We build industrial robots and sell them through dealers and system integrators. They keep asking for a floor-mounted six-axis arm for foundries: taking castings from a fixture, and dressing them with an air sander that we ship on the flange. I'd like to make about 400 a year. Buyers pay for uptime rather than the lowest price, so treat it as an upper-middle product.

It must carry 16 kg, with the load's centre up to 100 mm ahead of the flange and 100 mm off its axis, plus 10 kg of customer's kit on the forearm. Reach is 1.65 m to the wrist centre, all the way round the base. I want 130°/s or more on the three main axes and 300°/s or more on the wrist, and repeats within 0.1 mm. With tool and hoses off, the wrist has to pass a 200 mm round opening. The tool must be able to make several turns without winding up a motor cable. Keep the whole thing under 375 kg. It works in grit, spray and heat: IP65. A stop must also stop the sander, and running off the end of an axis at full speed mustn't wreck the arm. ISO 10218-1 applies.

It bolts to the cell's floor plate with four M20 on a 350 mm square, takes ISO 9409-1-63-4-M6 tools, and runs off our cabinet (400 V three-phase) and 8 bar air in 8 mm hose. Dealers must be able to change any motor on site without taking links off. We have the usual machine shop, sheet metal, welding, paint and assembly here, and the trade's suppliers for castings, forgings, mouldings, gears, heat treatment, rubber, cables, electronics and drives.

---

**1. What the load asks of each joint**

The load's centre lies 220 mm ahead of axis 5 and 100 mm aside, so 242 mm away: 16 × 9.81 × 0.242 = 38 N m, or about 40 with the tilting housing. Axis 4 sees the same with the wrist bent square. Axis 6 sees 16 × 9.81 × 0.1 = 16 N m.

With estimated link masses, levers taken on the long side and the arm stretched level:
- Axis 3: (16×0.4 + 43×0.2 + 4×0.75 + 16×0.89) × 9.81 ≈ 316 N m.
- Axis 2: (68×0.35 + 43×0.9 + 16×1.1 + 4×1.45 + 16×1.59) × 9.81 ≈ 1,090 N m.

The 43 kg is the elbow with its motors and the customer's 10 kg.

**2. A plain serial arm, with no balancer**

The shoulder stands 300 mm ahead of axis 1 and 600 mm up. The upper arm is 700 mm. The forearm runs 185 mm above axis 3 and is 624 mm long, which gives √(185² + 624²) = 651 mm. Reach is 300 + 700 + 651 = 1,651 mm.

A parallel link could keep the elbow motor at the shoulder. It would save 7.5 × 9.81 × 0.7 = 52 N m, a twentieth of axis 2's load, and add rod joints that must be sealed against grit. A balancer would add another moving seal. Axis 2 can hold the arm without either.

**3. Main drives**

Cycloidal reducers carry axes 1 to 3, because their main bearings also serve as the joints' bearings.

| Axis | Motor | Ratio | Rated | Motor speed |
|---|---|---|---|---|
| 1 | 3 kW | 35 × 98/22 = 156 | 1,250 N m | 4,030 rpm at 155°/s |
| 2 | 3 kW | 156 | 1,300 N m | 4,030 rpm at 155°/s |
| 3 | 1.6 kW | 141 | 412 N m | 3,995 rpm at 170°/s |

All three motors may run to 4,500 rpm. Motor 1 stands 120 mm beside its axis and drives a hollow centre gear, which leaves the middle free for cables.

**4. Getting the wrist through a 200 mm opening**

A motor straight on axis 5 loses at once: 63 mm to the cheek's face plus a 138 mm motor is 201 mm on one side alone. Its cable would also cross axis 4.

So three 750 W motors sit behind the elbow. One rolls the whole forearm. The other two drive a tube and a shaft inside it, then mitre gears and a toothed belt on each side of the wrist. Strain-wave reducers finish the job: 50, 80 and 50 to 1.

- Rated torques are 76, 44 and 33 N m. Axis 5 has the least to spare, 44 against 40.
- Axis 5 at 350°/s needs 350/6 × 80 × 46/42 = 5,110 rpm, and rolling axis 4 adds 66. The motor may do 6,000.
- The belts' pulleys have a pitch radius of 17.2 mm. Axis 6's peak pulls with 73/50/0.0172 = 85 N before losses. With 85 N of preload in each run, the tight one then carries 85 + 85/2 = 128 N, against 180 N allowed.

The price is gear play, estimated at 2.5 arcmin on axis 6, and a controller that must correct motors 5 and 6 as the forearm rolls.

**5. Iron behind, aluminium ahead**

At 400 a year, sand-casting patterns pay for themselves, and cores give closed, curved sections. A welded arm would need many long seams and stress relief.

Base, pedestal, column, upper arm and wrist body are ductile iron. An aluminium upper arm of the same shape would be some 60% lighter, but with some 40% of the stiffness, and axis 2 doesn't need the relief. Elbow, forearm and tilting housing are A356-T6, since they load every joint behind them. The wrist body is the exception: it lies far out, yet is iron.

Stress doesn't set the forearm's wall. At its thinnest, in the groove under the wrist's screws, it is 63 mm outside and 50 inside. The load gives 16 × 9.81 × 0.37 = 58 N m over 14.8 cm³, or 4 MPa. Stiffness, the tube inside and sound casting set it.

**6. Running off the end**

Two degrees past each end of axis 2, a lug on the arm lands square on a polyurethane pad at 190 mm radius. Axis 3 has smaller buffers at 109 mm. At half squeeze a large pad is estimated to push with 57 kN: 57 × 0.19 = 10.8 kN m. The worst hit goes a little further, so I allow 15 kN m down to the floor.

- Anchors: at worst, with the arm over a corner, 15/(0.35 × √2) = 30 kN on one.
- Twelve M12 under reducer 1, on a 160 mm circle: 4 × 15/(12 × 0.16) = 31 kN at most, about half the preload of class 12.9.

The other axes have no hard stop. The cabinet's safety module watches axis 1's range. Axes 4 and 6 can turn on freely, though a tool's hose would tear. A torn hose lashes about under pressure, so while one is fitted the module also holds these two axes to the turns that it allows. How many those are must be measured before release. Past its own range, axis 5 runs the nose into the wrist body, with nothing to soften the blow. Before release it needs a polyurethane buffer at each end, but energy alone can't size it. At 350°/s the load carries 16 × 0.242² × 6.11²/2 = 17 J, while motor 5, its tube and gears carry an estimated 80 J, which a buffer can only take out through reducer 5. At that reducer's peak of 96 N m this needs 80/96 = 0.83 rad, or 48°, far more than a buffer at the nose can give. So what the reducer bears in a single shock, how early the motor must brake and how thick the buffers are have still to be worked out together. They will cost some of the axis's travel, since at the ends of its range the nose all but touches the wrist body already.

**7. Fifteen lines through a turning base**

Twelve motor leads, two air hoses and a valve lead rise through a 62 mm tube in axis 1. An outside loop would have to wrap the column over a full circle and could snag. A comb in the base and a rubber gland on the deck hold the ends. Half a turn over at least 0.65 m is 277° a metre, and the cable is rated for 360.

Eleven lines go on in a 34 mm conduit, clamped at the column, the arm's head and the gear case, so that each joint has its own slack. The sander's valve closes by spring when its coil is dead, so the stop channels stop the air too.

**8. Making**

- Iron castings: cored where hollow, 1.5° of draft or more, then milled. The arm's wall is 12 mm, the base's 16.
- A356 castings: T6 at an outside heat treater before milling.
- All castings: edges that the chamfer mill can't reach are filed by hand before painting.
- Spur gears: 42CrMo4, turned, hobbed and gas-nitrided, with no quench to warp them.
- Shafts, stubs and tool flange: C45, turned; the seats of the stubs and of the wrist's short shafts are ground.
- Gear case, belt covers, rails and tool parts: milled 6061.
- Mast, carrier and panel: laser-cut 5 mm S355, bent where needed.
- Gaskets and gland: NBR cut from sheet. Clamps: milled acetal.
- Bought: motors with brakes and absolute encoders, reducers, mitre gears, belts, pulleys, bearings, seals, pads, sockets, valve and sander.

**9. Assembly and service**

1. Close the base from below and anchor it. Build pedestal, guard tube and reducer 1 as one unit, and bolt it on. Fit the wired panel.
2. Fit centre gear, column, gland and motor 1, then reducer 2, motor 2, pads, mast and upper arm.
3. On the bench, give the elbow its reducers, tube, shaft, wheels and gear case, then the forearm.
4. Build the wrist and slide it on while tube and shaft still turn freely. Then fit the wrist motors.
5. Lift this unit onto the arm, pull in the harness, grease, zero and fit the tool.

Motors 1, 4, 5 and 6 come off with four screws each and bring their pinions along. Motors 2 and 3 also have a bolt in the shaft's end, reached through an 18 mm hole in the upper arm. The conduit must first be moved aside. The arm must be slung whenever a brake comes off.

**10. Check against the brief**

| Target | Verdict |
|---|---|
| 16 kg and 10 kg | Met at standstill on every axis; acceleration to be tested |
| 1.65 m, all round | Met: 1,651 mm, ±180° |
| 130 and 300°/s | Met by motor speed: 155 and 350°/s at the slowest |
| Repeats within 0.1 mm | To be tested; axis 6's play alone can give 0.07 mm at 100 mm off its axis, and axis 1's spur gears 0.16/98/35 × 1,651 = 0.08 mm at full reach. Together they would miss, so the gears need less play, or every approach must come from one side |
| 200 mm opening | Met: 165 mm swept about axis 4, over the belt covers |
| Several tool turns | Met: no motor cable crosses the wrist; a tool's air hose still limits the turns while it is fitted |
| Under 375 kg | Met by estimate: 337 kg with the sander |
| IP65 | To be tested; heat is a separate question: the buyer must name the temperature, and motors, grease, belts and seals be checked against it |
| Uptime | Not shown: the lives of reducers, belts and harness must be worked out for a foundry's duty cycle |
| Sander stops | Met: a dead coil shuts off its air; run-down time to be tested |
| Full-speed overrun | Missed on axis 5, which has no stop; to be tested on axes 2 and 3; axis 1 relies on the safety module, as do axes 4 and 6 with a hose on, whose turns are still to be measured |
| ISO 10218-1 | To be tested with the cabinet |
| Floor, flange, supply | Met: four M20 on a 350 mm square; four M6 on a 63 mm circle; 400 V motors; 8 mm air unions good for 10 bar |
| Motor change on site | Met, with the arm slung |
| Price level | Not costed |

Weak spots, of which the pads and the conduit stay open:
- The worst hits squeeze the stop pads by an estimated 55%, past the half I'd like. They must become thicker, or their maker must pass them for 55%.
- Belts outside the cheeks make the wrist 149 mm wide.
- With the forearm folded right back, the elbow's conduit loop tightens to an estimated 76 mm radius. If conduit or leads need more for constant flexing, the loop has to be lengthened.
- Some casting edges are out of the chamfer mill's reach and must be dressed by hand before painting.

The model still lacks axis 5's buffers.

design.py (build123d, millimetres) builds the pieces and their assembly, and ends with product, the parts list, where each made piece names the folder of its shop programs. Its other words: bodies: what moves as one, the first standing still; joins: how the copies of a body hold; joints: a tree, each at 0 in the pose drawn; couples: gears, screws, belts and cables; cables: drawn only; order: each copy with the way it comes from, and how far; show: about six seconds of the product at work; stands: false if it is held, hung or bolted down; mounted: what a wall, door or bench holds; part_of: the larger machine; yearly: how many are made in a year; spec: the ratings, loads, sizes and flows of such a product; drives: what moves each axis; tools: tool points with their payload. Part 1 of 5:

FILE: design.py
"""Six-axis industrial arm, 16 kg, 1.65 m reach, foundry version, with an air sander on its flange.

Each link is drawn in its own frame: X forward, Y to the robot's left, Z up, with the upper arm upright and the forearm level.
"""
import math
from collections import defaultdict, namedtuple
from functools import cache

from build123d import *


# ---- Axes
SHOULDER_X, SHOULDER_Z = 300, 600
UPPER_ARM = 700
ELBOW_OFFSET = 185
FOREARM = 624
FLANGE_X = 120
POSE = {1: 7, 2: 16, 3: 30, 4: 60, 5: -65, 6: -24}  # degrees, right-handed about Z, Y, Y, X, Y, X
RANGE = {1: (-180, 180), 2: (-60, 155), 3: (-200, 80), 4: (-2700, 2700), 5: (-120, 120), 6: (-2700, 2700)}  # axis 3: -110 to +170 from the stretched arm; axes 4 and 6: the bare robot's, which a cell narrows to suit its tool's hose
SPEED = {1: 155, 2: 155, 3: 170, 4: 360, 5: 350, 6: 550}

# ---- Shop standards
DRAFT = 1.5
LEAD_IN = 0.5
SLIP = 0.04  # play of a pilot or a sliding seat, taken off the shaft
END_FLOAT = 1  # axial room in a seat whose shaft is located elsewhere
TIGHT = 0.08  # interference of the guard tube's press fit
KEY_GRIP = 0.02  # interference of a key in its seat
CLEARANCE = {3: 3.4, 4: 4.5, 5: 5.5, 6: 6.6, 8: 9, 10: 11, 12: 13.5, 20: 22}
COUNTERBORE = {4: 8, 5: 10, 6: 11, 8: 15, 10: 18, 12: 20, 20: 36}
HEAD = {3: (5.5, 2.5), 4: (7, 3), 5: (8.5, 4), 6: (10, 5), 8: (13, 6), 10: (16, 8), 12: (18, 10), 20: (30, 17)}  # ISO 4762: across, key
PITCH = {3: 0.5, 4: 0.7, 5: 0.8, 6: 1, 8: 1.25, 10: 1.5, 12: 1.75}
BEARINGS = {"6800": (10, 19, 5), "6802": (15, 24, 5), "6805": (25, 37, 7), "6806": (30, 42, 7), "6810": (50, 65, 7), "6816": (80, 100, 10), "6901": (12, 24, 6), "6902": (15, 28, 7)}
# Each bearing has C3 clearance and one tight ring, which is pressed home first; the other ring slides into place.
TIGHT_OUTSIDE, RING_PLAY = ("6810", "6901"), 0.01
RING_GRIP = {size: 0.01 if d < 50 else 0.02 for size, (d, _, _) in BEARINGS.items()}
JOURNAL = {size: d - RING_PLAY if size in TIGHT_OUTSIDE else d + RING_GRIP[size] for size, (d, _, _) in BEARINGS.items()}  # g5, or k5 to m5
SEAT = {size: od - RING_GRIP[size] if size in TIGHT_OUTSIDE else od for size, (_, od, _) in BEARINGS.items()}  # N7, or H7
Clip = namedtuple("Clip", "seat groove t width band lug eye gap", defaults=(0, 0, 0, 0))  # DIN 471 and 472
SHAFT_CLIP = {10: Clip(10, 9.6, 1, 1.1, 1.8, 3.3, 1.5, 2.4), 12: Clip(12, 11.5, 1, 1.1, 1.8, 3.3, 1.7, 3.3), 30: Clip(30, 28.6, 1.5, 1.6, 3.5, 5, 2, 4.2)}
BORE_CLIP = {19: Clip(19, 20, 1, 1.1, 2.2, 4.1, 2, 5), 28: Clip(28, 29.4, 1.2, 1.3, 2.9, 4.8, 2, 5.4), 37: Clip(37, 39, 1.5, 1.6, 3.6, 5.5, 2.5, 6.8)}
Key = namedtuple("Key", "w h length sunk")  # DIN 6885 A
PIN_D, PIN_BORE = 3, 1.8  # ISO 8752 cross pins
END_M, END_SCREW, END_SINK, END_THREAD = 4, 10, 9, 10  # ISO 10642, in the end of a keyed shaft
END_WASHER, END_GAP = (16, 3), 0.5  # the shaft ends short of its hub, so that the washer clamps the hub to the shoulder
DOWEL_D, DOWEL_L = 8, 20  # ISO 2338
SLOT_FLOAT, SLOT_PLAY = 1, 0.02  # a dowel that only clocks a piece stands in a slot that points at the pilot or the other dowel: its room along and across
PLUG_M, PLUG_L = 8, 8  # DIN 906 M8x1; every gear room has a grease inlet and an outlet
OUTLET_M, OUTLET_PITCH, OUTLET_L, OUTLET_WAY = 16, 1.5, 10, 18  # DIN 906, in the middle of reducers 2 and 3
SPARE_M, SPARE_SEAT_D = 6, 14  # spare threads for a user's hose clips: one each on column, upper arm and elbow
MARK_D, MARK_DEPTH = 3, 3  # zero marks, a pair across each joint: they tell the motor's turn, and its encoder gives the rest
PORT_D, PORT_PITCH = 9.73, 0.907  # G1/8
GLAND = {1.5: 2.5, 2: 3}  # O-ring cord: how far its groove lies under the pilot, on diameter; 17% and 25% squeeze
SMALL_CORD, LARGE_CORD = GLAND


class Ring(namedtuple("Ring", "m pcd count start skip", defaults=(0, ()))):
    """A bolt circle: thread, pitch circle, places, first angle and the places left out."""

    @property
    def points(self):
        return [polar(self.pcd / 2, self.start + 360 * k / self.count) for k in range(self.count) if k not in self.skip]


def polar(r, angle):
    return r * math.cos(math.radians(angle)), r * math.sin(math.radians(angle))


def grid(a, b):
    return [(u, v) for u in a for v in b]


# ---- Bought drive units. Reducers: the case seats on z = 0 and the output looks up; motors: the flange on z = 0, the shaft up
Motor = namedtuple("Motor", "name frame length flange pilot bolts shaft_d shaft_l key key_z plug_d kg")
BIG_MOTOR = Motor("AC servo motor 142 frame, 400 V 3 kW, 10 N m at 3000 rpm, 4500 rpm top, 24 V brake 18 N m, absolute encoder, shaft seal", 142, 190, 14, 130, Ring(10, 165, 4, 45), 24, 50, Key(8, 7, 25, 4), 35, 26, 14)
ELBOW_MOTOR = Motor("AC servo motor 115 frame, 400 V 1.6 kW, 4.5 N m at 3400 rpm, 4500 rpm top, 24 V brake 9 N m, absolute encoder, shaft seal", 115, 170, 12, 110, Ring(8, 130, 4, 45), 19, 40, Key(6, 6, 20, 3.5), 27, 24, 7.5)
WRIST_MOTOR = Motor("AC servo motor 80 frame, 400 V 750 W, 1.6 N m at 4500 rpm, 6000 rpm top, 24 V brake 3.2 N m, absolute encoder, long shaft, shaft seal", 80, 138, 9, 70, Ring(5, 90, 4, 45), 14, 60, Key(5, 5, 16, 3), 19, 18, 2.9)
MOTOR_PILOT_H, MOTOR_PLUG_L, MOTOR_CAP = 5, 22, (132, 14)  # the large motor's round end cap: across, long
SHAFT_END, DRAW_BOLT, SUN_WEB = {24: (8, 19), 19: (6, 16)}, {8: 20, 6: 16}, 6  # DIN 332 DS threads, into which a bolt draws the sun gear of reducer 2 or 3
MOTOR_SCREW, MOTOR_THREAD = {10: 25, 8: 25, 5: 16}, {10: 14, 8: 15, 5: 8.5}  # blind, so that no hole passes the pilot's O-ring
Reducer = namedtuple("Reducer", "name ratio od flange body back front out_d out_z case_bolts out_bolts bore input_d input_z kg")
REDUCER = {
    1: Reducer("hollow cycloidal reducer 330 x 85, 35 to 1, 1960 N m, bore 76", 35, 330, 46, 250, 15, 59, 200, 70, Ring(12, 302, 24, 7.5, (0, 1, 4, 5, 6, 7, 22, 23)), Ring(12, 160, 12, 15), 76, 104, -27, 36),
    2: Reducer("cycloidal reducer 238 x 84, 156 to 1, 1600 N m", 156, 238, 24, 200, 22, 52, 160, 62, Ring(8, 220, 16, 11.25), Ring(12, 125, 12, 15), 0, 38, -34, 19),
    3: Reducer("cycloidal reducer 159 x 64, 141 to 1, 412 N m", 141, 159, 18, 130, 23, 33, 110, 41, Ring(6, 145, 16, 11.25), Ring(10, 80, 9, 10), 0, 30, -40, 6.3),
    4: Reducer("strain wave reducer, hollow-shaft gearhead 32 with flanged input, 50 to 1, 76 N m, 36 through", 50, 147, 11, 115, 32.5, 21, 97, 25, Ring(5, 132, 12, 15), Ring(5, 72, 12, 15), 36, 56, -40.5, 3.2),
    5: Reducer("strain wave reducer, closed high-torque cup unit 20, 88 x 44.5, with cross-roller output bearing and sealed input shaft on two ball bearings, 80 to 1, 44 N m", 80, 88, 8, 70, 0, 40.5, 50, 44.5,
               Ring(4, 79, 8, 22.5), Ring(5, 40, 8, 0, (0,)), 0, 15, -9.5, 1.2),
    6: Reducer("strain wave reducer, high-torque cup unit 20, 90 x 38, with cross-roller output bearing and loose keyed wave generator, 50 to 1, 33 N m", 50, 90, 11, 70, 24, 11, 50, 14,
               Ring(4, 79, 8, 22.5), Ring(5, 30, 8, 22.5), 12, 19, -24, 0.95),
}
DRAIN_1_ANGLE = 4.5  # reducer 1's grease outlet, between two ring pins
FACE_SEAL = {1: (93, LARGE_CORD), 4: (50, SMALL_CORD)}  # O-rings round the bores of the hollow reducers' outputs
Spur = namedtuple("Spur", "module wheel pinion")
SPUR = {1: Spur(2, 98, 22), 4: Spur(1.25, 54, 34), 5: Spur(1.25, 46, 42), 6: Spur(1.25, 46, 42)}
BACKLASH, BEVEL_BACKLASH = 0.04, 0.025  # taken off each gear's teeth: a share of a spur gear's module, and mm; with the hexagon's play, axis 6 has about 2.5 arcmin in all
Bevel = namedtuple("Bevel", "module teeth face hub_d back pin")  # mitre gears; back and pin are measured from the apex
BIG_BEVEL, SMALL_BEVEL = Bevel(1.25, 26, 6, 20, 25, 22), Bevel(1.25, 18, 5, 14, 19, 16)
STUB_BEVEL_HUB, STUB_BEVEL_GRIP, STUB_PIN_L = 27, 0.03, 6  # the driving mitre gear is pressed on, which holds 20 N m at the loosest, and pinned from both sides
SHIM_T, SHIM_BORE = 0.5, {19: 16, 37: 31}  # each keeps a circlip's lugs off an inner ring; a side shaft's two are picked to set the mitre gears' backlash
BELT_PITCH, BELT_W, PULLEY_TEETH, PULLEY_L, PULLEY_FLANGE = 3, 9, 36, 12.5, 38  # 3GT, good for 180 N and for a roller of 19 or more on its back
PULLEY_BORE, PULLEY_KEY, PULLEY_GAP = 12, Key(4, 4, 8, 2.5), 0.5
PULLEY_SEAT = PULLEY_L - END_WASHER[1] - END_GAP
BELT_TEETH, IDLER_AT, IDLER_D, IDLER_HUB, IDLER_THROW = 89, (-45.5, 12.9), 24, (13, 12), 1.5  # an eccentric roller on each belt's back takes up 2 mm of belt or lets out 1
IDLER_SCREW = (IDLER_AT[0] - IDLER_THROW, IDLER_AT[1])

# ---- Base and pedestal
BASE_R, BASE_H, BASE_WALL, BASE_DECK = 208, 185, 16, 25
FOOT_AT, FOOT_R, FOOT_H, FOOT_ROOT = 175, 30, 28, 80
ANCHORS, ANCHOR_M, ANCHOR_SEAT = grid((-FOOT_AT, FOOT_AT), (-FOOT_AT, FOOT_AT)), 20, 25
BASE_OPENING, BASE_PILOT, BASE_PILOT_H, BASE_PILOT_PLAY = 280, 310, 6, 0.2
BAY_X, BAY_W, BAY_H, BAY_Z = -235, 236, 162, 85  # connector bay at the rear
WINDOW = (190, 104, 14)
BAY_SCREWS = grid((-104, 0, 104), (-61, 61))
SOLE_RECESS, SOLE_LEDGE, SOLE_T = 9, 11, 3  # a gasketed cover closes the base from below
SOLE_SCREWS = Ring(4, 2 * (BASE_R - BASE_WALL) + SOLE_LEDGE, 12, 15, (5, 6)).points + grid([BAY_X + BASE_WALL - SOLE_LEDGE / 2], (-52, 52)) + [(-205, side * (BAY_W / 2 - BASE_WALL + SOLE_LEDGE / 2)) for side in (1, -1)]
SOLE_RELIEF, RELIEF_ANGLES = (140, 4), (0, 90, 270)  # wide and high, between the feet
BAR_X, BAR_Z, BAR_SIZE = 201, 158, (150, 24, 8)  # gauge bar for zeroing axis 1
PEDESTAL_R, PEDESTAL_FLANGE_Z, PEDESTAL_BODY_R, PEDESTAL_TOP = 197, 203, 165, 245
PEDESTAL_BOLTS, PEDESTAL_SEAT = Ring(10, 360, 24, 7.5), 201
PEDESTAL_RIB = (40, 19, 30)  # radial, wide, high
PEDESTAL_INNER_R, PEDESTAL_FLOOR, PEDESTAL_WELL = 145, 203, 231
CARRIER_1_Z = 225
CARRIER_1_SEAT, PEDESTAL_SPOT_D = PEDESTAL_FLOOR + 2, 186
DRAIN_D, DRAIN_Z, DRAIN_L, DRAIN_COUNT = 8, 234, 27, 6  # between the ribs; they empty the well below reducer 1's running gap
CARRIER_SEAL, BASE_SEAL = 187, 325  # O-rings in the faces under reducer 1, outside its screws, and under the pedestal
HANGER_SIZE, HANGER_AT, HANGER_SCREWS, HANGER_SEAT = (20, 68, 190), (51, -11), (-10, 24), 218  # holds the harness under axis 1
HANGER_TURN = 90  # about axis 1
COMB_SIZE, COMB_Z, COMB_SCREWS = (164, 20, 12), 98, (-76, 0, 76)  # one half of the leads' clamp: long, wide, high
COMB_RIB, COMB_MIDDLE, COMB_UPPER = 2, 4, 8  # between two leads; beside the middle screw; leads above it
PEDESTAL_EARTH = (-55, 0)
GUARD_D, GUARD_BORE, GUARD_TOP = 70, 62, 371  # cable guard tube
PEDESTAL_MARK = (-PEDESTAL_BODY_R + 0.5, 0, 237)

# ---- Column
TURNTABLE_Z = CARRIER_1_Z + REDUCER[1].out_z
TURNTABLE_R, TURNTABLE_SHOULDER, DECK_R, DECK_Z = 165, 338, 122, 372
TURNTABLE_SEAT, SCALLOP_D, SCALLOP_PCD = 320, 32, 314
GEAR_ROOM_R, GEAR_ROOM_TOP, PINION_ROOM_D = 106, 350, 56
MOTOR_1_Y = SPUR[1].module * (SPUR[1].wheel + SPUR[1].pinion) / 2
MOTOR_PAD, MOTOR_PAD_H = 150, 34
CENTRE_GEAR_Z, CENTRE_GEAR_W, CENTRE_GEAR_BOLTS = TURNTABLE_Z - REDUCER[1].input_z, 20, Ring(6, 93, 8, 22.5)
DECK_SEAL = (GUARD_D, 90, 10)
RING_R, RING_Y, RING_BACK_Y = 135, -48, 4  # shoulder ring
BRACKET_Y = -42
DECK_FRONT, RAMP = 91, 20  # the deck ends at the bracket, and falls away beside it
BRACKET = [(92, 302), (150, 302, 20), (418, 342, 14), (426, 364, 10), (398, 440, 60), (424, 600), (300, 715, 100), (160, 660, 40), (92, 390, 30)]
BUTTRESS = [(0, 96, 303, 405, 505), (28, 100, 306, 330, 455), (52, 104, 310, 215, 400)]  # y, x0, z0, x1, z1
BUTTRESS_POCKET, BUTTRESS_FLOOR = [(122, 344, 10), (250, 342, 14), (330, 392, 14), (250, 440, 20), (122, 440, 14)], 2
CHIN = [(372, 346, 6), (422, 352, 6), (428, 366, 6), (401, 436, 6), (372, 436, 6)]
MOTOR_2_Y, MOTOR_2_WELL, REDUCER_2_FLOOR = -2, 200, -24
# At each end of axis 2 a lug of the upper arm lands square on a pad; a cast block of the column backs both. Squeezed to half its height, a pad takes 480 J with 57 kN
STOP_2_R, STOP_2_Y, OVERRUN = 190, -62, 2  # the pads' middle; degrees past the range
STOP_PAD, STOP_PLATE_T, STOP_SCREWS, STOP_THREAD = (80, 30, 44), 4, [(-22, 0), (22, 0)], 14  # long, wide, and high with its steel plate
STOP_RIM, STOP_STOCK = 3, 5  # of the column's block: beyond the pads' ends, and as cast on their seats
STRIKER_W, STRIKER_Y, STRIKER_WALL = 50, -51, 22  # the lug on the arm's inner side, for the forward end, and the wall under it
TAIL_Z, TAIL_Y = 25, -130  # the lug behind the hub, for the backward end: its underside and its outer side
DECK_SCREWS, DECK_PLUG = [(-20, -80), (30, -80)], (-80, 20)
RING_PLUG = (0, 86)
COLUMN_SPARE, COLUMN_SPARE_Z = polar(134, -45), 346
LUG_X, LUG_W, EYE_M, EYE_DEPTH, EYE_SEAT = -138, 100, 12, 22, (30, 3)  # three eyebolts lift the folded robot: two in a lug behind the deck, one on the shoulder ring
DECK_EYES, RING_EYE = grid([-122], (-30, 30)), (SHOULDER_X, -22)
EYE_BOSS_W, EYE_BOSS_Z = 40, SHOULDER_Z + RING_R + 22
TURNTABLE_MARK = (-TURNTABLE_R, 0, TURNTABLE_Z + 7)
ZERO_PIN_D, ZERO_PIN_R, ZERO_PIN_DEPTH = 8, 125, 12  # a pin through the upper arm into the ring zeroes axis 2
GLAND_SIZE, GLAND_SCREWS, GLAND_PLATE_T = (124, 97), grid((-52, 52), (-36, 36)), 4  # closes the guard tube
GLAND_RUBBER_T, GLAND_GAP, GLAND_SPACER_D = 8, 7, 10  # squeezed 12% between two plates
GLAND_PLAY = 2  # in the plates' holes, into which the rubber swells and keeps the leads off the steel

# ---- Upper arm. Rows: z, outer y, inner y, half width, edge radius
HUB_R, HEAD_R, ARM_WALL = 122, 92, 12
ARM_ROWS = [(0, -184, -81, 122, 20), (120, -198, -81, 114, 22), (220, -205, -82, 104, 24), (310, -208, -91, 96, 24), (400, -209, -102, 92, 24), (520, -205, -102, 92, 24),
            (590, -192, -100, 92, 20), (640, -165, -100, 92, 14), (675, -143, -100, 92, 10), (700, -137, -100, 92, 9)]
HUB_TIP, HEAD_TIP = (-150, 14), (-136, 9)  # outer y and edge radius at the two ends
ARM_ROOM = (128, 596)
HUB_FACE_Y, HUB_FACE_R, HUB_WELL_D, HUB_WELL_Y = -84, 140, 208, -103
HUB_Y = RING_Y - REDUCER[2].out_z
HUB_SCOOP, HUB_FLOOR, HUB_SEAT = ((0, 88), (160, 62)), -133, -131  # the scoop's two circles: z, radius
HEAD_FACE_Y, HEAD_FACE_R, HEAD_Y = -103, 93, -107
HEAD_SCOOP, HEAD_FLOOR, HEAD_SEAT = ((606, 58), (700, 74)), -126, -117
# At each end of axis 3 a buffer on the elbow's lug lands square on a radial flank of the arm's striker
STOP_3_R, STOP_3_Y = 109, -81  # the buffers' middle
BUFFER_3, BUFFER_SCREWS = (30, 30, 34), [(0, 0)]  # long, wide, and high with its steel plate
STRIKER_3_ANGLE, STRIKER_3_Y = 15, -68  # between the flanks; its top
ARM_PAD, ARM_PAD_Y, ARM_PAD_Z = (74, 46), -138, 584  # in the head's scoop: it backs the striker and carries the conduit's clamp
HEAD_MARK_Y, BARREL_MARK_Y = -113, -93
HUB_SPARE, HUB_SPARE_Y, HUB_SPARE_SUNK = polar(104, -20), -166, 10

# ---- Elbow
BARREL_R, BARREL_MOUTH_Y, BARREL_BORE = 90, -99, 163
REDUCER_3_Y = HEAD_Y + REDUCER[3].out_z
REDUCER_3_FLOOR, MOTOR_3_Y, MOTOR_3_WELL = -40, -20, 162
BARREL_PLUG_Y = -44.5
NECK_R, NECK_BACK, NECK_FRONT, NECK_BORE = 92, -20, 70, 174  # round axis 4
REDUCER_4_X, REDUCER_4_PILOT_X, NECK_ROOM = 29, 15, 122
ELBOW_THREAD = {3: 19, 4: 16}  # under reducers 3 and 4; their screws go nearly three diameters into the aluminium
WEB_X, WEB_Y, WEB_Z, WEB_SPARE = (-14, 62), (-62, 24), (40, 150), (26, 101)
STOP_LUG = [(80, -6), (129, 26, 12), (116, 67, 40), (87, 99, 12), (35, 72)]
STOP_LUG_Y = (-94, -52)  # behind the buffers' pockets it stands on the barrel's thick wall
POCKET_R, POCKET_FLOOR = 5, STOP_3_Y + BUFFER_3[1] / 2 + 1  # the floor keeps a buffer from turning on its screw
LEDGE_X, LEDGE_Y, LEDGE_Z, RAIL_Z = (-14, 56), 80, 268, 262
LEDGE_FLAT_Z, LEDGE_SCREWS = 238, grid((-2, 26), [251])  # the harness carrier's tongue lies on the near ledge's side
RAIL_SIZE, RAIL_X, RAIL_Y, RAIL_SCREWS, RAIL_HOLES, RAIL_SEAT = (80, 18, 12), 22, 66, (-14, 14), (-31, 31), 6.5  # for the 10 kg forearm load
INDEX_W, INDEX_T, INDEX_SCREWS, INDEX_LENGTH = 14, 4, (-7, 7), {4: 60, 6: 28}  # zero marks
INDEX_4_X, INDEX_4_Y = 10, -90

# ---- Wrist drives behind the elbow
WRIST_CENTRES = SPUR[4].module * (SPUR[4].wheel + SPUR[4].pinion) / 2
MOTOR_ANGLE = {4: 270, 5: 30, 6: 132}
CASE_BACK, CASE_FLOOR, CASE_FLAT, CASE_ROOM_R, CASE_LOBE_R = -82, -70, -78, 42, 30
CASE_OUTLINE = [(CASE_FLAT, 83, 8), (14, 92, 80), (89, 69, 8), (89, -20, 60), (68, -66, 60), (41, -95, 8), (-41, -95, 8), (CASE_FLAT, -48, 40)]
CASE_SCREWS = [(14, 74), (72, -26), (52, -56), (-52, -56), (-69, -20)]
CASE_DOWELS, CASE_PLUG, CASE_SEAT = [(64, -42), (-62, -38)], (-30, -7), -58
CASE_FAR, CASE_OUTLET = CASE_OUTLINE[2][0], (CASE_OUTLINE[5][1], 12, -62)
CASE_SIDE_SCREWS = grid((-58, -34), (-6, 18))
WHEEL_X, WHEEL_W, PINION_W = {4: -32, 5: -47, 6: -65}, 10, 12  # each wheel's rear face
WHEEL_4_BOLTS, WHEEL_4_SEAT, WHEEL_4_HUB = Ring(4, 46, 6, 0), -25.5, 62
PINION_HUB = {1: (38, 10, 19), 4: (26, 6, 10.5)}  # across, from, set screw: measured from the motor's flange
PINION_1_TEETH, SET_SCREW = (28, 53), {1: (6, 6), 4: (4, 5)}
HUB_D, HUB_SEAT_X, HUB_FRONT, HUB_SPIGOT = 170, 66, 72, (100, 8)  # axis 4 hub
TUBE_D, TUBE_BORE, TUBE_BACK, TUBE_KEY = 32, 22, -52, Key(4, 4, 8, 2)
SHAFT_D, SHAFT_BACK, SHAFT_KEY, SHAFT_HEX, HEX_PLAY, SOCKET_L = 16, -69, Key(4, 4, 8, 2.5), 8, 0.05, 16

# ---- Forearm. Outlines: x, radius
FOREARM_FLANGE_R, FOREARM_FLANGE_X, FOREARM_BOLTS = 93, 94, Ring(8, 152, 16, 11.25)  # no counterbore reaches past the cone, so the heads stand on the flange
FOREARM_CONE = [(98, 62), (150, 55), (220, 47), (300, 40), (375, 36), (440, 38), (494, 44)]
FOREARM_ROOM = [(72, 47), (150, 44), (220, 38), (300, 31), (375, 24), (440, 21), (502, 21)]
WRIST_RING_R, COLLAR_X, WRIST_BOLTS = 46, 493, Ring(5, 74, 10, 18)
FLUTE_R, FLUTE_FROM, SEAT_GROOVE = 6, (372, 41), (8, 31.5)  # one groove gives all the wrist's screws their seat
MARK_LUG, LUG_MARK_X = (16, 12, 98), 80  # long, wide, out to

# ---- Wrist, from the wrist centre. Rows: x, -y, +y, half height, edge radius
APEX_X, SEAM_X, WRIST_RING_X = -75, -122, -108
WRIST_SPIGOT = (50, 11)
WRIST_ROWS = [(-114, -41, 41, 41, 40), (-102, -44, 44, 40, 37), (-88, -55, 49, 37.5, 30), (-75, -61, 52, 35, 22), (-58, -61, 52, 33, 15), (-44, -61, 52, 33.5, 12), (-20, -61, 52, 36, 10)]
CHEEK_R, FORK_Y, CROTCH_X = 50, 31, -48
CHEEK_Y = {5: 63, 6: 54}  # the right cheek is the thicker, for it holds reducer 5
BEVEL_ROOM, STUB_JOURNALS = 35, (27, 46.5)  # bearing places are measured from the apex
SIDE_JOURNALS = {axis: (y - 34, y - 16) for axis, y in CHEEK_Y.items()}
SHAFT_SEAL = (20, 37, 7)  # flush in the cheek; keeps the mitre gears' grease off the belt
UNIT_SEAT_Y = {axis: y - REDUCER[5].flange for axis, y in CHEEK_Y.items()}
UNIT_WELL, SUNK_M4, RECESS = 89, 4.2, 3  # RECESS: depth of a pilot on a reducer's output
COVER_R, COVER_H, COVER_ROOM_R, COVER_TOP, COVER_SEAT = 30.5, 16, 20, 2.5, 6  # the belts lie outside the cheeks, whose covers so widen the wrist
COVER_SCREWS = grid((APEX_X, 0), (-25.5, 25.5))
PULLEY_Y = {axis: y + PULLEY_GAP for axis, y in CHEEK_Y.items()}
STUB_NOSE, STUB_END, STUB_BORE, TUBE_END, STUB_KEY = 20, 78, 15.5, 58, Key(4, 4, 8, 1.8)
STUB_WAIST = (13.5, 20, 28)  # the bore under the gear's pins: across, from, to
STUB_BEARINGS, STUB_HEX, HEX_NOSE = (30, 55), (66, 96), (9.5, 6, 4)  # the nose that finds the socket: from, to, long
WRIST_PLUG, WRIST_PLUG_Z = (APEX_X, 0), 35
CHEEK_MARK, TILT_MARK = (0, 37), (0, 21)
TILT_R, TILT_Y, TILT_NECK_R, TILT_CONE, NOSE_R, NOSE_X = 45, 28, 25, (54, 70), 45, 92
TILT_ROOM, TILT_FLOOR, TILT_WELL, SUPPORT_Y, TILT_SEAL = 56, -13, 72, 15, (50, 65, 5)  # reducer 5 reaches into the well
OUTPUT_5_Y = REDUCER[5].out_z - CHEEK_Y[5]
NOSE_BEARINGS, NOSE_BORE, NOSE_KEY = (35, 57), 25, Key(4, 4, 12, 2.5)
INDEX_6_X, INDEX_6_Y = 80, -46
FLANGE_D, FLANGE_BACK, FLANGE_SEAT, FLANGE_RECESS, FLANGE_DOWEL = 80, 104, 109, (40, 6), (6, 12)  # ISO 9409-1-63-4-M6
OUTPUT_DOWEL, OUTPUT_DOWEL_AT = (4, 10), {5: (20, 0), 6: (21, 0)}  # clock the tilting housing and the flange on their reducers
FLANGE_COUNTERBORE, FLANGE_MARK_X = 9.5, 112
ISO_BOLTS, TOOL_BOLTS = Ring(6, 63, 4, 45), Ring(6, 63, 6, 0)

# ---- Tool, in the flange's frame
PLATE_R, PLATE_T, TONGUE_W, TONGUE_Z, PLATE_HOLES = 42, 10, 40, -150, [(-7, 0), (7, 0)]
SANDER_X, SANDER_Y, SANDER_D, SANDER_TOP, SANDER_BOTTOM = 94, 20, 38, -96, -170
HOLDER_Z, HOLDER_H, HOLDER_Y, HOLDER_BACK, HOLDER_SLIT = -122, 22, (-20, 54), 68, 2
HEEL_X, HEEL_Y, HEEL_Z = 107, 5, -148
HOLDER_SCREWS, HEEL_SCREWS = ([(y, z) for y in (-13, 0)] for z in (HOLDER_Z + HOLDER_H / 2, HEEL_Z + 8))
HOLDER_CLAMP_Y = 47
HANDLE_D, HANDLE_Z, HANDLE_END = 28, -148, 84
PAD_D, PAD_Z = 60, -202

# ---- Harness
CONDUIT_D, CONDUIT_GRIP = 34, 0.5
HOSE_D, LEAD_D = 8, {1: (10, 7), 2: (10, 7), 3: (9, 5), 4: (7, 5), 5: (7, 5), 6: (7, 5)}  # power and brake; encoder
Strand = namedtuple("Strand", "d at")  # a lead or hose that crosses axis 1, with its place in the guard tube
CONDUIT_AT = (0, -11)
STRAND_D = {"air": HOSE_D, "exhaust": HOSE_D, "valve": 4, **{(axis, which): d for axis, pair in LEAD_D.items() for which, d in enumerate(pair)}}
PACKING = {(6, 1): (-3, -11), "exhaust": (4, -9), (5, 1): (-8, -8), (4, 1): (-11, -3), (6, 0): (-3, -3), (5, 0): (10, -3), "air": (3, 3), (3, 1): (10, 5), (3, 0): (-8, 5), "valve": (6, 9), (4, 0): (-1, 10)}  # in the conduit's 29 bore
IN_CONDUIT = {name: Strand(STRAND_D[name], (CONDUIT_AT[0] + x, CONDUIT_AT[1] + y)) for name, (x, y) in PACKING.items()}
BESIDE_CONDUIT = {name: Strand(STRAND_D[name], at) for name, at in (((2, 1), (22, 11)), ((2, 0), (8, 20)), ((1, 0), (-8, 20)), ((1, 1), (-22, 11)))}
STRANDS = IN_CONDUIT | BESIDE_CONDUIT


def side_by_side(names, way):
    """Each strand's place along the comb, from the middle screw outward."""
    widths = [STRAND_D[name] + COMB_RIB for name in names]
    return {name: way * (COMB_MIDDLE + sum(widths[:k]) + widths[k] / 2) for k, name in enumerate(names)}


COMB_PLACES = side_by_side(list(STRANDS)[:COMB_UPPER][::-1], 1) | side_by_side(list(STRANDS)[COMB_UPPER:], -1)
CLAMP_SIZE, CLAMP_SCREWS, CLAMP_M, CLAMP_PLATE_T = (68, 40, 23), (-26, 26), 5, 4  # one half: long, wide, high
MAST_T, MAST_BEND_R, MAST_Y, MAST_FOOT_Y = 5, 6, -108, -62  # MAST_Y: the riser's inner face
MAST_X, SHELF_X, SHELF_Z, SHELF_END, POST_X, POST_TOP = (-62, 42), 10, 528, -205, 18, 585  # the upper arm clears the post with its pad squeezed
MAST_CLAMP, POST_HOLE = (-26, -182), (30, 568, 9)
CARRIER_T = 5
CARRIER_OUTLINE = [(-62, 232, 20), (-28, RAIL_Z, 12), (50, RAIL_Z, 4), (50, LEDGE_FLAT_Z + 2, 4), (-24, LEDGE_FLAT_Z + 2, 4), (-24, 138, 10), (-110, 84, 40), (-185, 52, 20), (-255, 70, 30), (-305, 100, 30), (-310, 155, 40), (-255, 232, 20)]
ELBOW_CLAMP, ELBOW_CLAMP_ANGLE = (-51, 22), 15  # on the gear case's far side, which never passes the upper arm: along and above axis 4
PROTECTOR_D, PROTECTOR_L = 46, 50  # wear rings on the conduit
VALVE_SIZE, VALVE_AT, VALVE_SCREWS, VALVE_SEAT = (112, 44, 15), (-190, 186), [(-28, -14), (26, 14)], 11
PANEL_SIZE, PANEL_T, GASKET_T, GASKET_GAP = (224, 138), 5, 1.5, 1.25  # the gasket is squeezed 17%
SOCKET_SIZE, SOCKET_CUTOUT, SOCKET_AT, SOCKET_SCREWS = (43, 93, 29), (35, 65), (-72, -6), grid((-16, 16), (-41.5, 41.5))  # size 10B bulkhead housing
LEVER_SIZE, LEVER_PIVOT = (57, 33, 3), (28, 17)  # its two locking levers: wide, long, thick
BOARD_SIZE, BOARD_AT, BOARD_HOLES, STANDOFF_L = (76, 68), (52, 14), grid((-34, 34), (-30, 30)), 10
AIR_AT, UNION_SEAL = {"air": (40, -37), "exhaust": (74, -37)}, (12.7, 18, 1.5)
EARTH_AT, EARTH_STUD, PEDESTAL_STUD = [(-39, -9), (-39, 9)], (20, 7.5, 1), (30, 12)  # M6, one to a conductor. Welded to the panel: long, flange across and high; screwed into the pedestal: long, deep
WASHERS, SPRING_WASHER, LOCK_NUT = {6: (6.4, 12, 1.6), 8: (8.4, 16, 1.6)}, (6.1, 11.8, 1.6), (10, 5.2, 7)  # ISO 7089, DIN 127 B, ISO 7040


# ---- Sketches and features that several pieces use
UP, DOWN = (Align.CENTER, Align.CENTER, Align.MIN), (Align.CENTER, Align.CENTER, Align.MAX)
SLOPE = math.tan(math.radians(DRAFT))


def top(z, x=0, y=0):
    return Plane((x, y, z), (1, 0, 0), (0, 0, 1))


def under(z, x=0, y=0):
    """A plane that looks down; its points are (x, -y)."""
    return Plane((x, y, z), (1, 0, 0), (0, 0, -1))


def front(x, y=0, z=0):
    """A plane that looks along +X; its points are (y, z)."""
    return Plane((x, y, z), (0, 1, 0), (1, 0, 0))


def rear(x, y=0, z=0):
    """A plane that looks along -X; its points are (-y, z)."""
    return Plane((x, y, z), (0, -1, 0), (-1, 0, 0))


def right(y, x=0, z=0):
    """A plane that looks along -Y; its points are (x, z)."""
    return Plane((x, y, z), (1, 0, 0), (0, -1, 0))


def left(y, x=0, z=0):
    """A plane that looks along +Y; its points are (x, -z)."""
    return Plane((x, y, z), (1, 0, 0), (0, 1, 0))


def radial(r, angle, z):
    """A plane that looks away from the Z axis."""
    return Plane((*polar(r, angle), z), (*polar(1, angle + 90), 0), (*polar(1, angle), 0))


def flipped(points):
    return [(u, -v) for u, v in points]


def mirrored(points):
    return [(-u, v) for u, v in points]


def outline(points):
    """A closed outline through corners (u, v) or (u, v, radius)."""
    edges, ends = [], []
    for k, corner in enumerate(points):
        at, before, after = (Vector(*p[:2]) for p in (corner, points[k - 1], points[(k + 1) % len(points)]))
        a, b = (before - at).normalized(), (after - at).normalized()
        if len(corner) == 2:
            ends.append((at, at))
            continue
        half = math.acos(a.dot(b)) / 2
        ends.append((at + a * (corner[2] / math.tan(half)), at + b * (corner[2] / math.tan(half))))
        edges.append(Edge.make_three_point_arc(ends[-1][0], at + (a + b).normalized() * (corner[2] / math.sin(half) - corner[2]), ends[-1][1]))
    edges += [Edge.make_line(a[1], b[0]) for a, b in zip(ends, ends[1:] + ends[:1]) if (a[1] - b[0]).length > 1e-6]
    face = Face(Wire(edges))
    return face if face.normal_at().Z > 0 else -face


def oblong(u0, u1, v0, v1, radius):
    return outline([(u0, v0, radius), (u1, v0, radius), (u1, v1, radius), (u0, v1, radius)])


def centred(size, radius, u=0, v=0):
    return oblong(u - size[0] / 2, u + size[0] / 2, v - size[1] / 2, v + size[1] / 2, radius)


def disc(r, u=0, v=0):
    return Pos(u, v) * Face(Wire.make_circle(r))


def egg(a, b):
    """The outline round two circles (v, radius) on the v axis."""
    lean = math.degrees(math.asin((a[1] - b[1]) / (b[0] - a[0])))
    (ua, va), (ub, vb) = [(polar(r, lean)[0], v + polar(r, lean)[1]) for v, r in (a, b)]
    return Face(Wire([Edge.make_line((ua, va), (ub, vb)), Edge.make_three_point_arc((ub, vb), (0, b[0] + b[1]), (-ub, vb)),
                      Edge.make_line((-ub, vb), (-ua, va)), Edge.make_three_point_arc((-ua, va), (0, a[0] - a[1]), (ua, va))]))


def turn(points, plane=Plane.XY, mode=Mode.ADD):
    """Revolves an outline of (radius, height) about the plane's normal."""
    return revolve(plane * (Plane.XZ * outline(points)), Axis(plane.origin, plane.z_dir), mode=mode)


def rise(face, plane, height, edge=0, taper=DRAFT, mode=Mode.ADD):
    """Raises an outline from the plane with draft, and rounds its top edge."""
    solid = Solid.extrude_taper(face, (0, 0, height), taper)
    if edge:
        solid = solid.fillet(edge, solid.faces().sort_by(Axis.Z)[-1].edges())
    return add(plane * solid, mode=mode)


def holes(plane, points, d, depth, mode=Mode.SUBTRACT):
    with Locations(plane):
        with Locations(*points):
            Cylinder(d / 2, depth, align=DOWN, mode=mode)


def tapped(plane, points, m, depth=None):
    holes(plane, points, m, depth or 2 * m + 2)


def counterbored(plane, points, m, depth, room=30, d=None):
    """Clearance holes under seats that lie in the plane."""
    holes(plane, points, CLEARANCE[m], depth)
    holes(plane.offset(room), points, d or COUNTERBORE[m], room)


def bore(plane, d, depth, lead=LEAD_IN, over=0):
    """A seat with its lead-in; over clears what stands above the plane."""
    mouth = [(d / 2 + lead, over), (0, over)] if over else [(0, 0)]
    turn([(0, -depth), (d / 2, -depth), (d / 2, -lead), (d / 2 + lead, 0), *mouth], plane, Mode.SUBTRACT)


def rim(plane, d):
    """Chamfers the outer edge of a round face."""
    turn([(d / 2 - LEAD_IN, 0), (d / 2 + LEAD_IN, 0), (d / 2 + LEAD_IN, -2 * LEAD_IN)], plane, Mode.SUBTRACT)


def dowel_slot(d, at, toward=(0, 0)):
    """The outline of a dowel's slot."""
    angle = math.degrees(math.atan2(at[1] - toward[1], at[0] - toward[0]))
    return Pos(*at) * Rot(0, 0, angle) * centred((d + SLOT_FLOAT, d + SLOT_PLAY), (d + SLOT_PLAY) / 2)


def spigot(plane, d, height):
    r = (d - SLIP) / 2
    turn([(0, 0), (r, 0), (r, height - LEAD_IN), (r - LEAD_IN, height), (0, height)], plane)


def drilled(plane, d, depth):
    """A hole that ends in the drill's point."""
    turn([(0, -depth), (d / 2, 0.3 * d - depth), (d / 2, 1), (0, 1)], plane, Mode.SUBTRACT)


def mark(plane, at=(0, 0)):
    """A zero mark, drilled into the surface that lies in the plane."""
    drilled(Plane(plane.from_local_coords((*at, 0)), plane.x_dir, plane.z_dir), MARK_D, MARK_DEPTH)


def blend(part, radius, where=lambda at: True):
    """Rounds a casting's inside corners."""
    beside = defaultdict(list)
    for face in part.faces():
        for edge in face.edges():
            beside[edge].append(face)

    def hollow(at, faces):
        a, b = (face.normal_at(at) for face in faces)
        return a.dot(b) < 0.98 and part.is_inside(at + (a - b).normalized() * 0.3)
    fillet([edge for edge, faces in beside.items() if len(faces) == 2 and where(edge @ 0.5) and hollow(edge @ 0.5, faces)], radius)


def evenly(rows, count):
    """Rows at even steps, on curves that pass through the given ones and never overshoot them."""
    steps = [math.hypot(b[0] - a[0], max(abs(v - u) for u, v in zip(a[1:4], b[1:4]))) for a, b in zip(rows, rows[1:])]
    rates = [[(v - u) / h for u, v in zip(a, b)] for a, b, h in zip(rows, rows[1:], steps)]
    slopes = [rates[0], *([2 * p * q / (p + q) if p * q > 0 else 0 for p, q in zip(a, b)] for a, b in zip(rates, rates[1:])), rates[-1]]
    out = []
    for i in range(count):
        s, k = i * sum(steps) / (count - 1), 0
        while k < len(steps) - 1 and s > steps[k]:
            s, k = s - steps[k], k + 1
        t, h = s / steps[k], steps[k]
        out.append([(1 + 2 * t) * (1 - t) ** 2 * a + t * (1 - t) ** 2 * h * p + t * t * (3 - 2 * t) * b + t * t * (t - 1) * h * q for a, b, p, q in zip(rows[k], rows[k + 1], slopes[k], slopes[k + 1])])
    return out


def section(x, y0, y1, half, r):
    """A rounded oblong across X whose sides lean in from the parting at z = 0."""
    edges, high = [], min(r, half - 1)
    for up in (1, -1):
        for y, inward in ((y0, 1), (y1, -1)):
            side, corner = Vector(x, y + inward * SLOPE * (half - high), up * (half - high)), Vector(x, y + inward * SLOPE * half, up * half)
            edges += [Edge.make_line((x, y, 0), side), Edge.make_bezier(side, corner, Vector(x, y + inward * r, up * half), weights=[1, math.sqrt(0.5), 1])]
        edges.append(Edge.make_line((x, y0 + r, up * half), (x, y1 - r, up * half)))
    return Wire(edges)


def lofted(rows, count, plane=Plane.XY):
    return Solid.make_loft([plane * section(*row) for row in evenly(rows, count)])


def stepped(steps, inside=False, edge=LEAD_IN):
    """The outline (radius, z) of steps (diameter, from, to), with every outside corner chamfered."""
    points, out = [], -1 if inside else 1
    for k, (d, z0, z1) in enumerate(steps):
        for z, way, beside in ((z0, 1, steps[k - 1][0] if k else None), (z1, -1, steps[k + 1][0] if k + 1 < len(steps) else None)):
            drop = edge * 4 if beside is None else out * (d - beside) / 2
            c = min(edge, drop / 2) if drop > 0.3 else 0
            points += [(d / 2 - out * c, z), (d / 2, z + way * c)][::way] if c else [(d / 2, z)]
    return points


def turned(outside, inside=None, edge=LEAD_IN, mouth=None):
    """Revolves a stepped shaft or sleeve about Z."""
    core = stepped(inside, True, mouth or edge) if inside else [(0, outside[0][1]), (0, outside[-1][2])]
    turn(stepped(outside, False, edge) + core[::-1])


def gland(d):
    """The groove of an O-ring on a pilot."""
    return Clip(d, d - GLAND[SMALL_CORD], SMALL_CORD, 2, 0)


def groove(clip, z, plane=Plane.XY):
    """The groove of a circlip or an O-ring, from z upward."""
    mouth = 2 * clip.seat - clip.groove
    turn([(d / 2, h) for d, h in ((mouth, z), (clip.groove, z), (clip.groove, z + clip.width), (mouth, z + clip.width))], plane, Mode.SUBTRACT)


def face_gland(d, cord):
    """The groove of an O-ring in a face: inside, outside, deep."""
    middle = d - GLAND[cord] + cord
    return middle - 1.36 * cord, middle + 1.36 * cord, GLAND[cord] / 2


def face_groove(d, cord, z):
    inner, outer, deep = face_gland(d, cord)
    turn([(inner / 2, z - deep), (outer / 2, z - deep), (outer / 2, z), (inner / 2, z)], mode=Mode.SUBTRACT)


def clip_groove(seal_end):
    """Where the groove of the circlip under a shaft seal begins, from the seal's outer face."""
    return seal_end - SHAFT_SEAL[2] - BORE_CLIP[SHAFT_SEAL[1]].width


def keyseat(key, d, z):
    """A key's seat on the +X side of a shaft, centred at z."""
    half = (key.w - KEY_GRIP) / 2
    extrude(front(d / 2 - key.sunk, 0, z) * oblong(-half, half, -key.length / 2, key.length / 2, half), key.h, mode=Mode.SUBTRACT)


OPEN_KEYSEAT = PULLEY_KEY._replace(length=PULLEY_KEY.length + PULLEY_KEY.w)  # runs out at the shaft's end


def pulley_seat(shoulder, way=1):
    """The keyseat and the end thread of a shaft that carries a pulley."""
    keyseat(OPEN_KEYSEAT, PULLEY_BORE, shoulder + way * (PULLEY_SEAT - PULLEY_KEY.length + OPEN_KEYSEAT.length) / 2)
    tapped((top if way > 0 else under)(shoulder + way * PULLEY_SEAT), [(0, 0)], END_M, END_THREAD)


def keyway_depth(key, d):
    return d / 2 - key.sunk + key.h + 0.2


def keyway(key, d, z0, z1):
    with Locations((0, 0, z0)):
        Box(keyway_depth(key, d), key.w, z1 - z0, align=(Align.MIN, Align.CENTER, Align.MIN), mode=Mode.SUBTRACT)


def cross_hole(z, across=40):
    holes(front(across / 2, 0, z), [(0, 0)], PIN_D, across)


def flank(module, teeth, r, backlash):
    """Half the angle of a 20 degree involute tooth at radius r, in degrees."""
    pitch = module * teeth / 2
    involute = lambda radius: math.tan(a := math.acos(min(pitch * math.cos(math.radians(20)) / radius, 1))) - a
    return math.degrees((math.pi * module / 2 - backlash) / (2 * pitch) + involute(pitch) - involute(r))


def tooth_gaps(module, teeth, z0, z1):
    """Cuts spur teeth into a blank; a tooth stands on +X."""
    pitch, step = module * teeth / 2, 360 / teeth
    side = [(r, step / 2 - flank(module, teeth, r, BACKLASH * module)) for r in (pitch + 1.1 * module, pitch, pitch - 0.95 * module)]
    foot = (pitch - 1.25 * module, max(side[2][1] - math.degrees(0.33 * module / pitch), 0.05 * step))
    heel = (pitch - 1.17 * module, side[2][1] - math.degrees(0.11 * module / pitch))
    at = lambda point, way: polar(point[0], step / 2 + way * point[1])
    edges = [Edge.make_line(at(side[0], 1), at(side[0], -1)), Edge.make_line(at(foot, 1), at(foot, -1))]
    for way in (1, -1):
        edges += [Edge.make_three_point_arc(*(at(point, way) for point in arc)) for arc in (side, (side[2], heel, foot))]
    with PolarLocations(0, teeth):
        add(Solid.extrude(Pos(0, 0, z0) * Face(Wire(edges)), (0, 0, z1 - z0)), mode=Mode.SUBTRACT)


def tip_d(module, teeth):
    return module * (teeth + 2)


# ---- Castings: the skin as it leaves the sand, the room that a core leaves in it, and the machined piece
@cache
def base_skin():
    with BuildPart() as skin:
        turn([(0, 0), (BASE_R, 0), (BASE_R - SLOPE * BASE_H, BASE_H, 5), (0, BASE_H)])
        tip, root = FOOT_AT + FOOT_R, math.sqrt((BASE_R - 8) ** 2 - FOOT_ROOT ** 2)
        for angle in range(0, 360, 90):
            rise(outline([(root, FOOT_ROOT), (tip + 4, tip + 4, FOOT_R), (FOOT_ROOT, root)]), Plane.XY.rotated((0, 0, angle)), FOOT_H, 5, 3)
        lean = SLOPE * BAY_H
        extrude(rear(-BASE_R / 2) * outline([(-BAY_W / 2, 0), (BAY_W / 2, 0), (BAY_W / 2 - lean, BAY_H, 10), (lean - BAY_W / 2, BAY_H, 10)]), -BAY_X - BASE_R / 2)
        blend(skin.part, 6)
    return skin.part


@cache
def base_room():
    r, roof = BASE_R - BASE_WALL, BASE_H - BASE_DECK
    with BuildPart() as room:
        turn([(0, -10), (r, -10), (r - SLOPE * roof, roof, 12), (BASE_OPENING / 2, roof, 4), (BASE_OPENING / 2 - 1, BASE_H + 10), (0, BASE_H + 10)])
        rise(oblong(BAY_X + BASE_WALL, -BASE_R / 2, BASE_WALL - BAY_W / 2, BAY_W / 2 - BASE_WALL, 8), top(-10), BAY_H - 6, 3)
    return room.part


def sole(margin):
    """The base's opening in the sole, grown by a margin."""
    half = BAY_W / 2 - BASE_WALL + margin
    return disc(BASE_R - BASE_WALL + margin).fuse(oblong(BAY_X + BASE_WALL - margin, -BASE_R / 2, -half, half, 8 + margin)).face()


def make_base():
    with BuildPart() as base:
        add(base_skin())
        add(base_room(), mode=Mode.SUBTRACT)
        extrude(sole(SOLE_LEDGE), SOLE_RECESS, dir=(0, 0, 1), mode=Mode.SUBTRACT)
        tapped(under(SOLE_RECESS), SOLE_SCREWS, 4)
        with Locations(*(Rot(0, 0, angle) * Pos(BASE_R, 0) for angle in RELIEF_ANGLES)):
            Box(BASE_R / 2, *SOLE_RELIEF, align=UP, mode=Mode.SUBTRACT)
        bore(top(BASE_H), BASE_PILOT, BASE_PILOT_H, 1)
        face_groove(BASE_SEAL, LARGE_CORD, BASE_H)
        tapped(top(BASE_H), PEDESTAL_BOLTS.points, PEDESTAL_BOLTS.m, 18)
        counterbored(top(ANCHOR_SEAT), ANCHORS, ANCHOR_M, ANCHOR_SEAT, FOOT_H - ANCHOR_SEAT + 4)
        extrude(rear(BAY_X, 0, BAY_Z) * oblong(-WINDOW[0] / 2, WINDOW[0] / 2, -WINDOW[1] / 2, WINDOW[1] / 2, WINDOW[2]), -BASE_WALL - 8, mode=Mode.SUBTRACT)
        tapped(rear(BAY_X, 0, BAY_Z), BAY_SCREWS, 5, 10)
        with Locations((BAR_X, 0, BAR_Z)):  # ledge of the gauge bar
            Box(20, BAR_SIZE[0], BASE_H, align=(Align.MIN, Align.CENTER, Align.MIN), mode=Mode.SUBTRACT)
        tapped(front(BAR_X, 0, BAR_Z + BAR_SIZE[1] / 2), [(0, 0)], 8, 14)
    return base.part


@cache
def pedestal_skin():
    r, inner = PEDESTAL_BODY_R, PEDESTAL_INNER_R
    with BuildPart() as skin:
        turn([(0, PEDESTAL_FLOOR), (inner - 1, PEDESTAL_FLOOR, 6), (inner, BASE_H), (PEDESTAL_R, BASE_H), (PEDESTAL_R - 1, PEDESTAL_FLANGE_Z, 3), (r + 1, PEDESTAL_FLANGE_Z, 3),
              (r - 1, PEDESTAL_TOP, 4), (inner, PEDESTAL_TOP, 3), (inner - 2, PEDESTAL_WELL, 4), (0, PEDESTAL_WELL)])
        long, wide, high = PEDESTAL_RIB
        with PolarLocations(PEDESTAL_R - 3.5 - long / 2, PEDESTAL_BOLTS.count):
            rise(oblong(-long / 2, long / 2, -wide / 2, wide / 2, 6), top(PEDESTAL_FLANGE_Z - 2), high + 2, 3, 4)
    return skin.part


HANGER_PLACE = Rot(0, 0, HANGER_TURN) * Pos(*HANGER_AT, CARRIER_1_SEAT)
HANGER_BOLTS = [tuple((HANGER_PLACE * Pos(0, y)).position)[:2] for y in HANGER_SCREWS]

DRAINS = [radial(PEDESTAL_BODY_R, PEDESTAL_BOLTS.start + 360 * k / DRAIN_COUNT, DRAIN_Z) for k in range(DRAIN_COUNT)]


def make_pedestal():
    unit, r = REDUCER[1], (BASE_PILOT - BASE_PILOT_PLAY) / 2
    low = BASE_H - BASE_PILOT_H + 1
    with BuildPart() as pedestal:
        add(pedestal_skin())
        turn([(PEDESTAL_INNER_R, BASE_H), (r, BASE_H), (r, low + LEAD_IN), (r - LEAD_IN, low), (PEDESTAL_INNER_R + 0.2, low)])
        bore(top(PEDESTAL_WELL), unit.out_d, PEDESTAL_WELL - CARRIER_1_Z, 1)
        face_groove(CARRIER_SEAL, LARGE_CORD, CARRIER_1_Z)
        for drain in DRAINS:
            drilled(drain, DRAIN_D, DRAIN_L + 0.3 * DRAIN_D)
        bore(under(CARRIER_1_SEAT), GUARD_D, PEDESTAL_WELL - PEDESTAL_FLOOR)
        holes(under(PEDESTAL_FLOOR), [(0, 0)], PEDESTAL_SPOT_D, CARRIER_1_SEAT - PEDESTAL_FLOOR)
        counterbored(top(PEDESTAL_SEAT), PEDESTAL_BOLTS.points, PEDESTAL_BOLTS.m, PEDESTAL_SEAT - BASE_H, 8)
        holes(under(CARRIER_1_SEAT), unit.out_bolts.points, CLEARANCE[unit.out_bolts.m], CARRIER_1_Z - CARRIER_1_SEAT)
        counterbored(top(HANGER_SEAT), HANGER_BOLTS, 6, HANGER_SEAT - CARRIER_1_SEAT, CARRIER_1_Z - HANGER_SEAT)
        tapped(under(CARRIER_1_SEAT), [PEDESTAL_EARTH], 6)
        mark(right(*PEDESTAL_MARK))
    return pedestal.part


def stop_seat(angle, face, way):
    """The plane on which a pad lies. The arm's lug points at the angle, has its face so far ahead of that radius, and comes this way round."""
    swung = Pos(SHOULDER_X, 0, SHOULDER_Z) * Rot(0, angle + way * OVERRUN, 0)
    return Plane(swung * Plane((way * (face + STOP_PAD[2]), STOP_2_Y, STOP_2_R), (0, 0, 1), (-way, 0, 0)).location)


STOP_SEATS = [stop_seat(RANGE[2][0] - 90, -TAIL_Z, -1), stop_seat(RANGE[2][1], STRIKER_W / 2, 1)]
STOP_TOP, STOP_FOOT = STOP_2_Y - STOP_PAD[1] / 2, STOP_2_Y + STOP_PAD[1] / 2 + 1


def along_seat(seat, out, ends):
    """Two points (x, z), so far out from a pad's seat and so far past the pad's inner and outer ends."""
    return [(p.X, p.Z) for p in (seat.from_local_coords((side * (STOP_PAD[0] / 2 + ends), 0, out)) for side in (-1, 1))]


@cache
def column_skin():
    with BuildPart() as skin:
        rise(outline(BRACKET), right(0), -BRACKET_Y, 5)
        loft([right(y) * outline([(x0, z0, 4), (x1 - 45, z0 + (x1 - x0) / 9, 25), (x1, z1, 20), (x0 + 12 + y / 4, z1 - 20, 30)]) for y, x0, z0, x1, z1 in BUTTRESS])
        rise(outline(BUTTRESS_POCKET), right(BUTTRESS[-1][0] + 2), BUTTRESS[-1][0] + 2 - BUTTRESS_FLOOR, 5, 2, Mode.SUBTRACT)
        rise(outline(CHIN), right(0), -RING_Y, 2)
        blend(skin.part, 3, lambda at: at.X > CHIN[0][0] - 2 and at.Z < CHIN[-1][1] + 2 and at.Y < 0)
        turn([(0, -RING_BACK_Y), (RING_R - 0.2, -RING_BACK_Y, 3.5), (RING_R, 0), (RING_R + SLOPE * RING_Y, -RING_Y), (0, -RING_Y)], right(0, SHOULDER_X, SHOULDER_Z))
        blend(skin.part, 4, lambda at: at.Y < -1 and at.Z > CHIN[-1][1] + 4)
        rise(oblong(SHOULDER_X - EYE_BOSS_W / 2, SHOULDER_X + EYE_BOSS_W / 2, SHOULDER_Z + RING_R - 10, EYE_BOSS_Z, 4), right(0), -BRACKET_Y, 2)
        behind, ahead = (along_seat(seat, STOP_STOCK, STOP_RIM + 2) for seat in STOP_SEATS)
        block = rise(outline([(*corner, 6) for corner in behind + ahead[::-1]]), right(0), -STOP_TOP, 2).bounding_box()
        blend(skin.part, 3, lambda at: block.min.X < at.X < block.max.X and block.min.Z < at.Z < block.max.Z and at.Y < 0)
        table = turn([(0, TURNTABLE_Z), (TURNTABLE_R, TURNTABLE_Z), (TURNTABLE_R, TURNTABLE_SHOULDER, 8), (DECK_R + 14, TURNTABLE_SHOULDER + 12, 10), (DECK_R, DECK_Z), (0, DECK_Z)], mode=Mode.PRIVATE)
        for side in (1, -1):
            table = split(table, Plane((DECK_FRONT, 0, DECK_Z), z_dir=(polar(1, RAMP)[1], side * SLOPE, polar(1, RAMP)[0])), Keep.BOTTOM, mode=Mode.PRIVATE)
        add(table)
        half, edge, lean = MOTOR_PAD / 2, MOTOR_1_Y + MOTOR_PAD / 2, SLOPE * MOTOR_PAD
        pad = extrude(top(DECK_Z) * outline([(-half - lean, 30), (half + lean, 30), (half, edge, 14), (-half, edge, 14)]), -MOTOR_PAD_H, mode=Mode.PRIVATE)
        add(split(pad, Plane((0, 0, DECK_Z - MOTOR_PAD_H), z_dir=(0, -SLOPE, 1)), mode=Mode.PRIVATE))
        half = LUG_W / 2
        extrude(top(DECK_Z) * outline([(-DECK_R / 2, half), (LUG_X + SLOPE * half, half, 14), (LUG_X, 0), (LUG_X + SLOPE * half, -half, 14), (-DECK_R / 2, -half)]), TURNTABLE_SHOULDER - DECK_Z)
    return skin.part


@cache
def column_room():
    with BuildPart() as room:
        turn([(0, TURNTABLE_Z), (GEAR_ROOM_R, TURNTABLE_Z), (GEAR_ROOM_R, GEAR_ROOM_TOP, 5), (0, GEAR_ROOM_TOP)])
        holes(top(GEAR_ROOM_TOP), [(0, MOTOR_1_Y)], PINION_ROOM_D, GEAR_ROOM_TOP - TURNTABLE_Z - 20, Mode.ADD)
    return room.part


SCALLOPS = REDUCER[1].case_bolts._replace(pcd=SCALLOP_PCD)
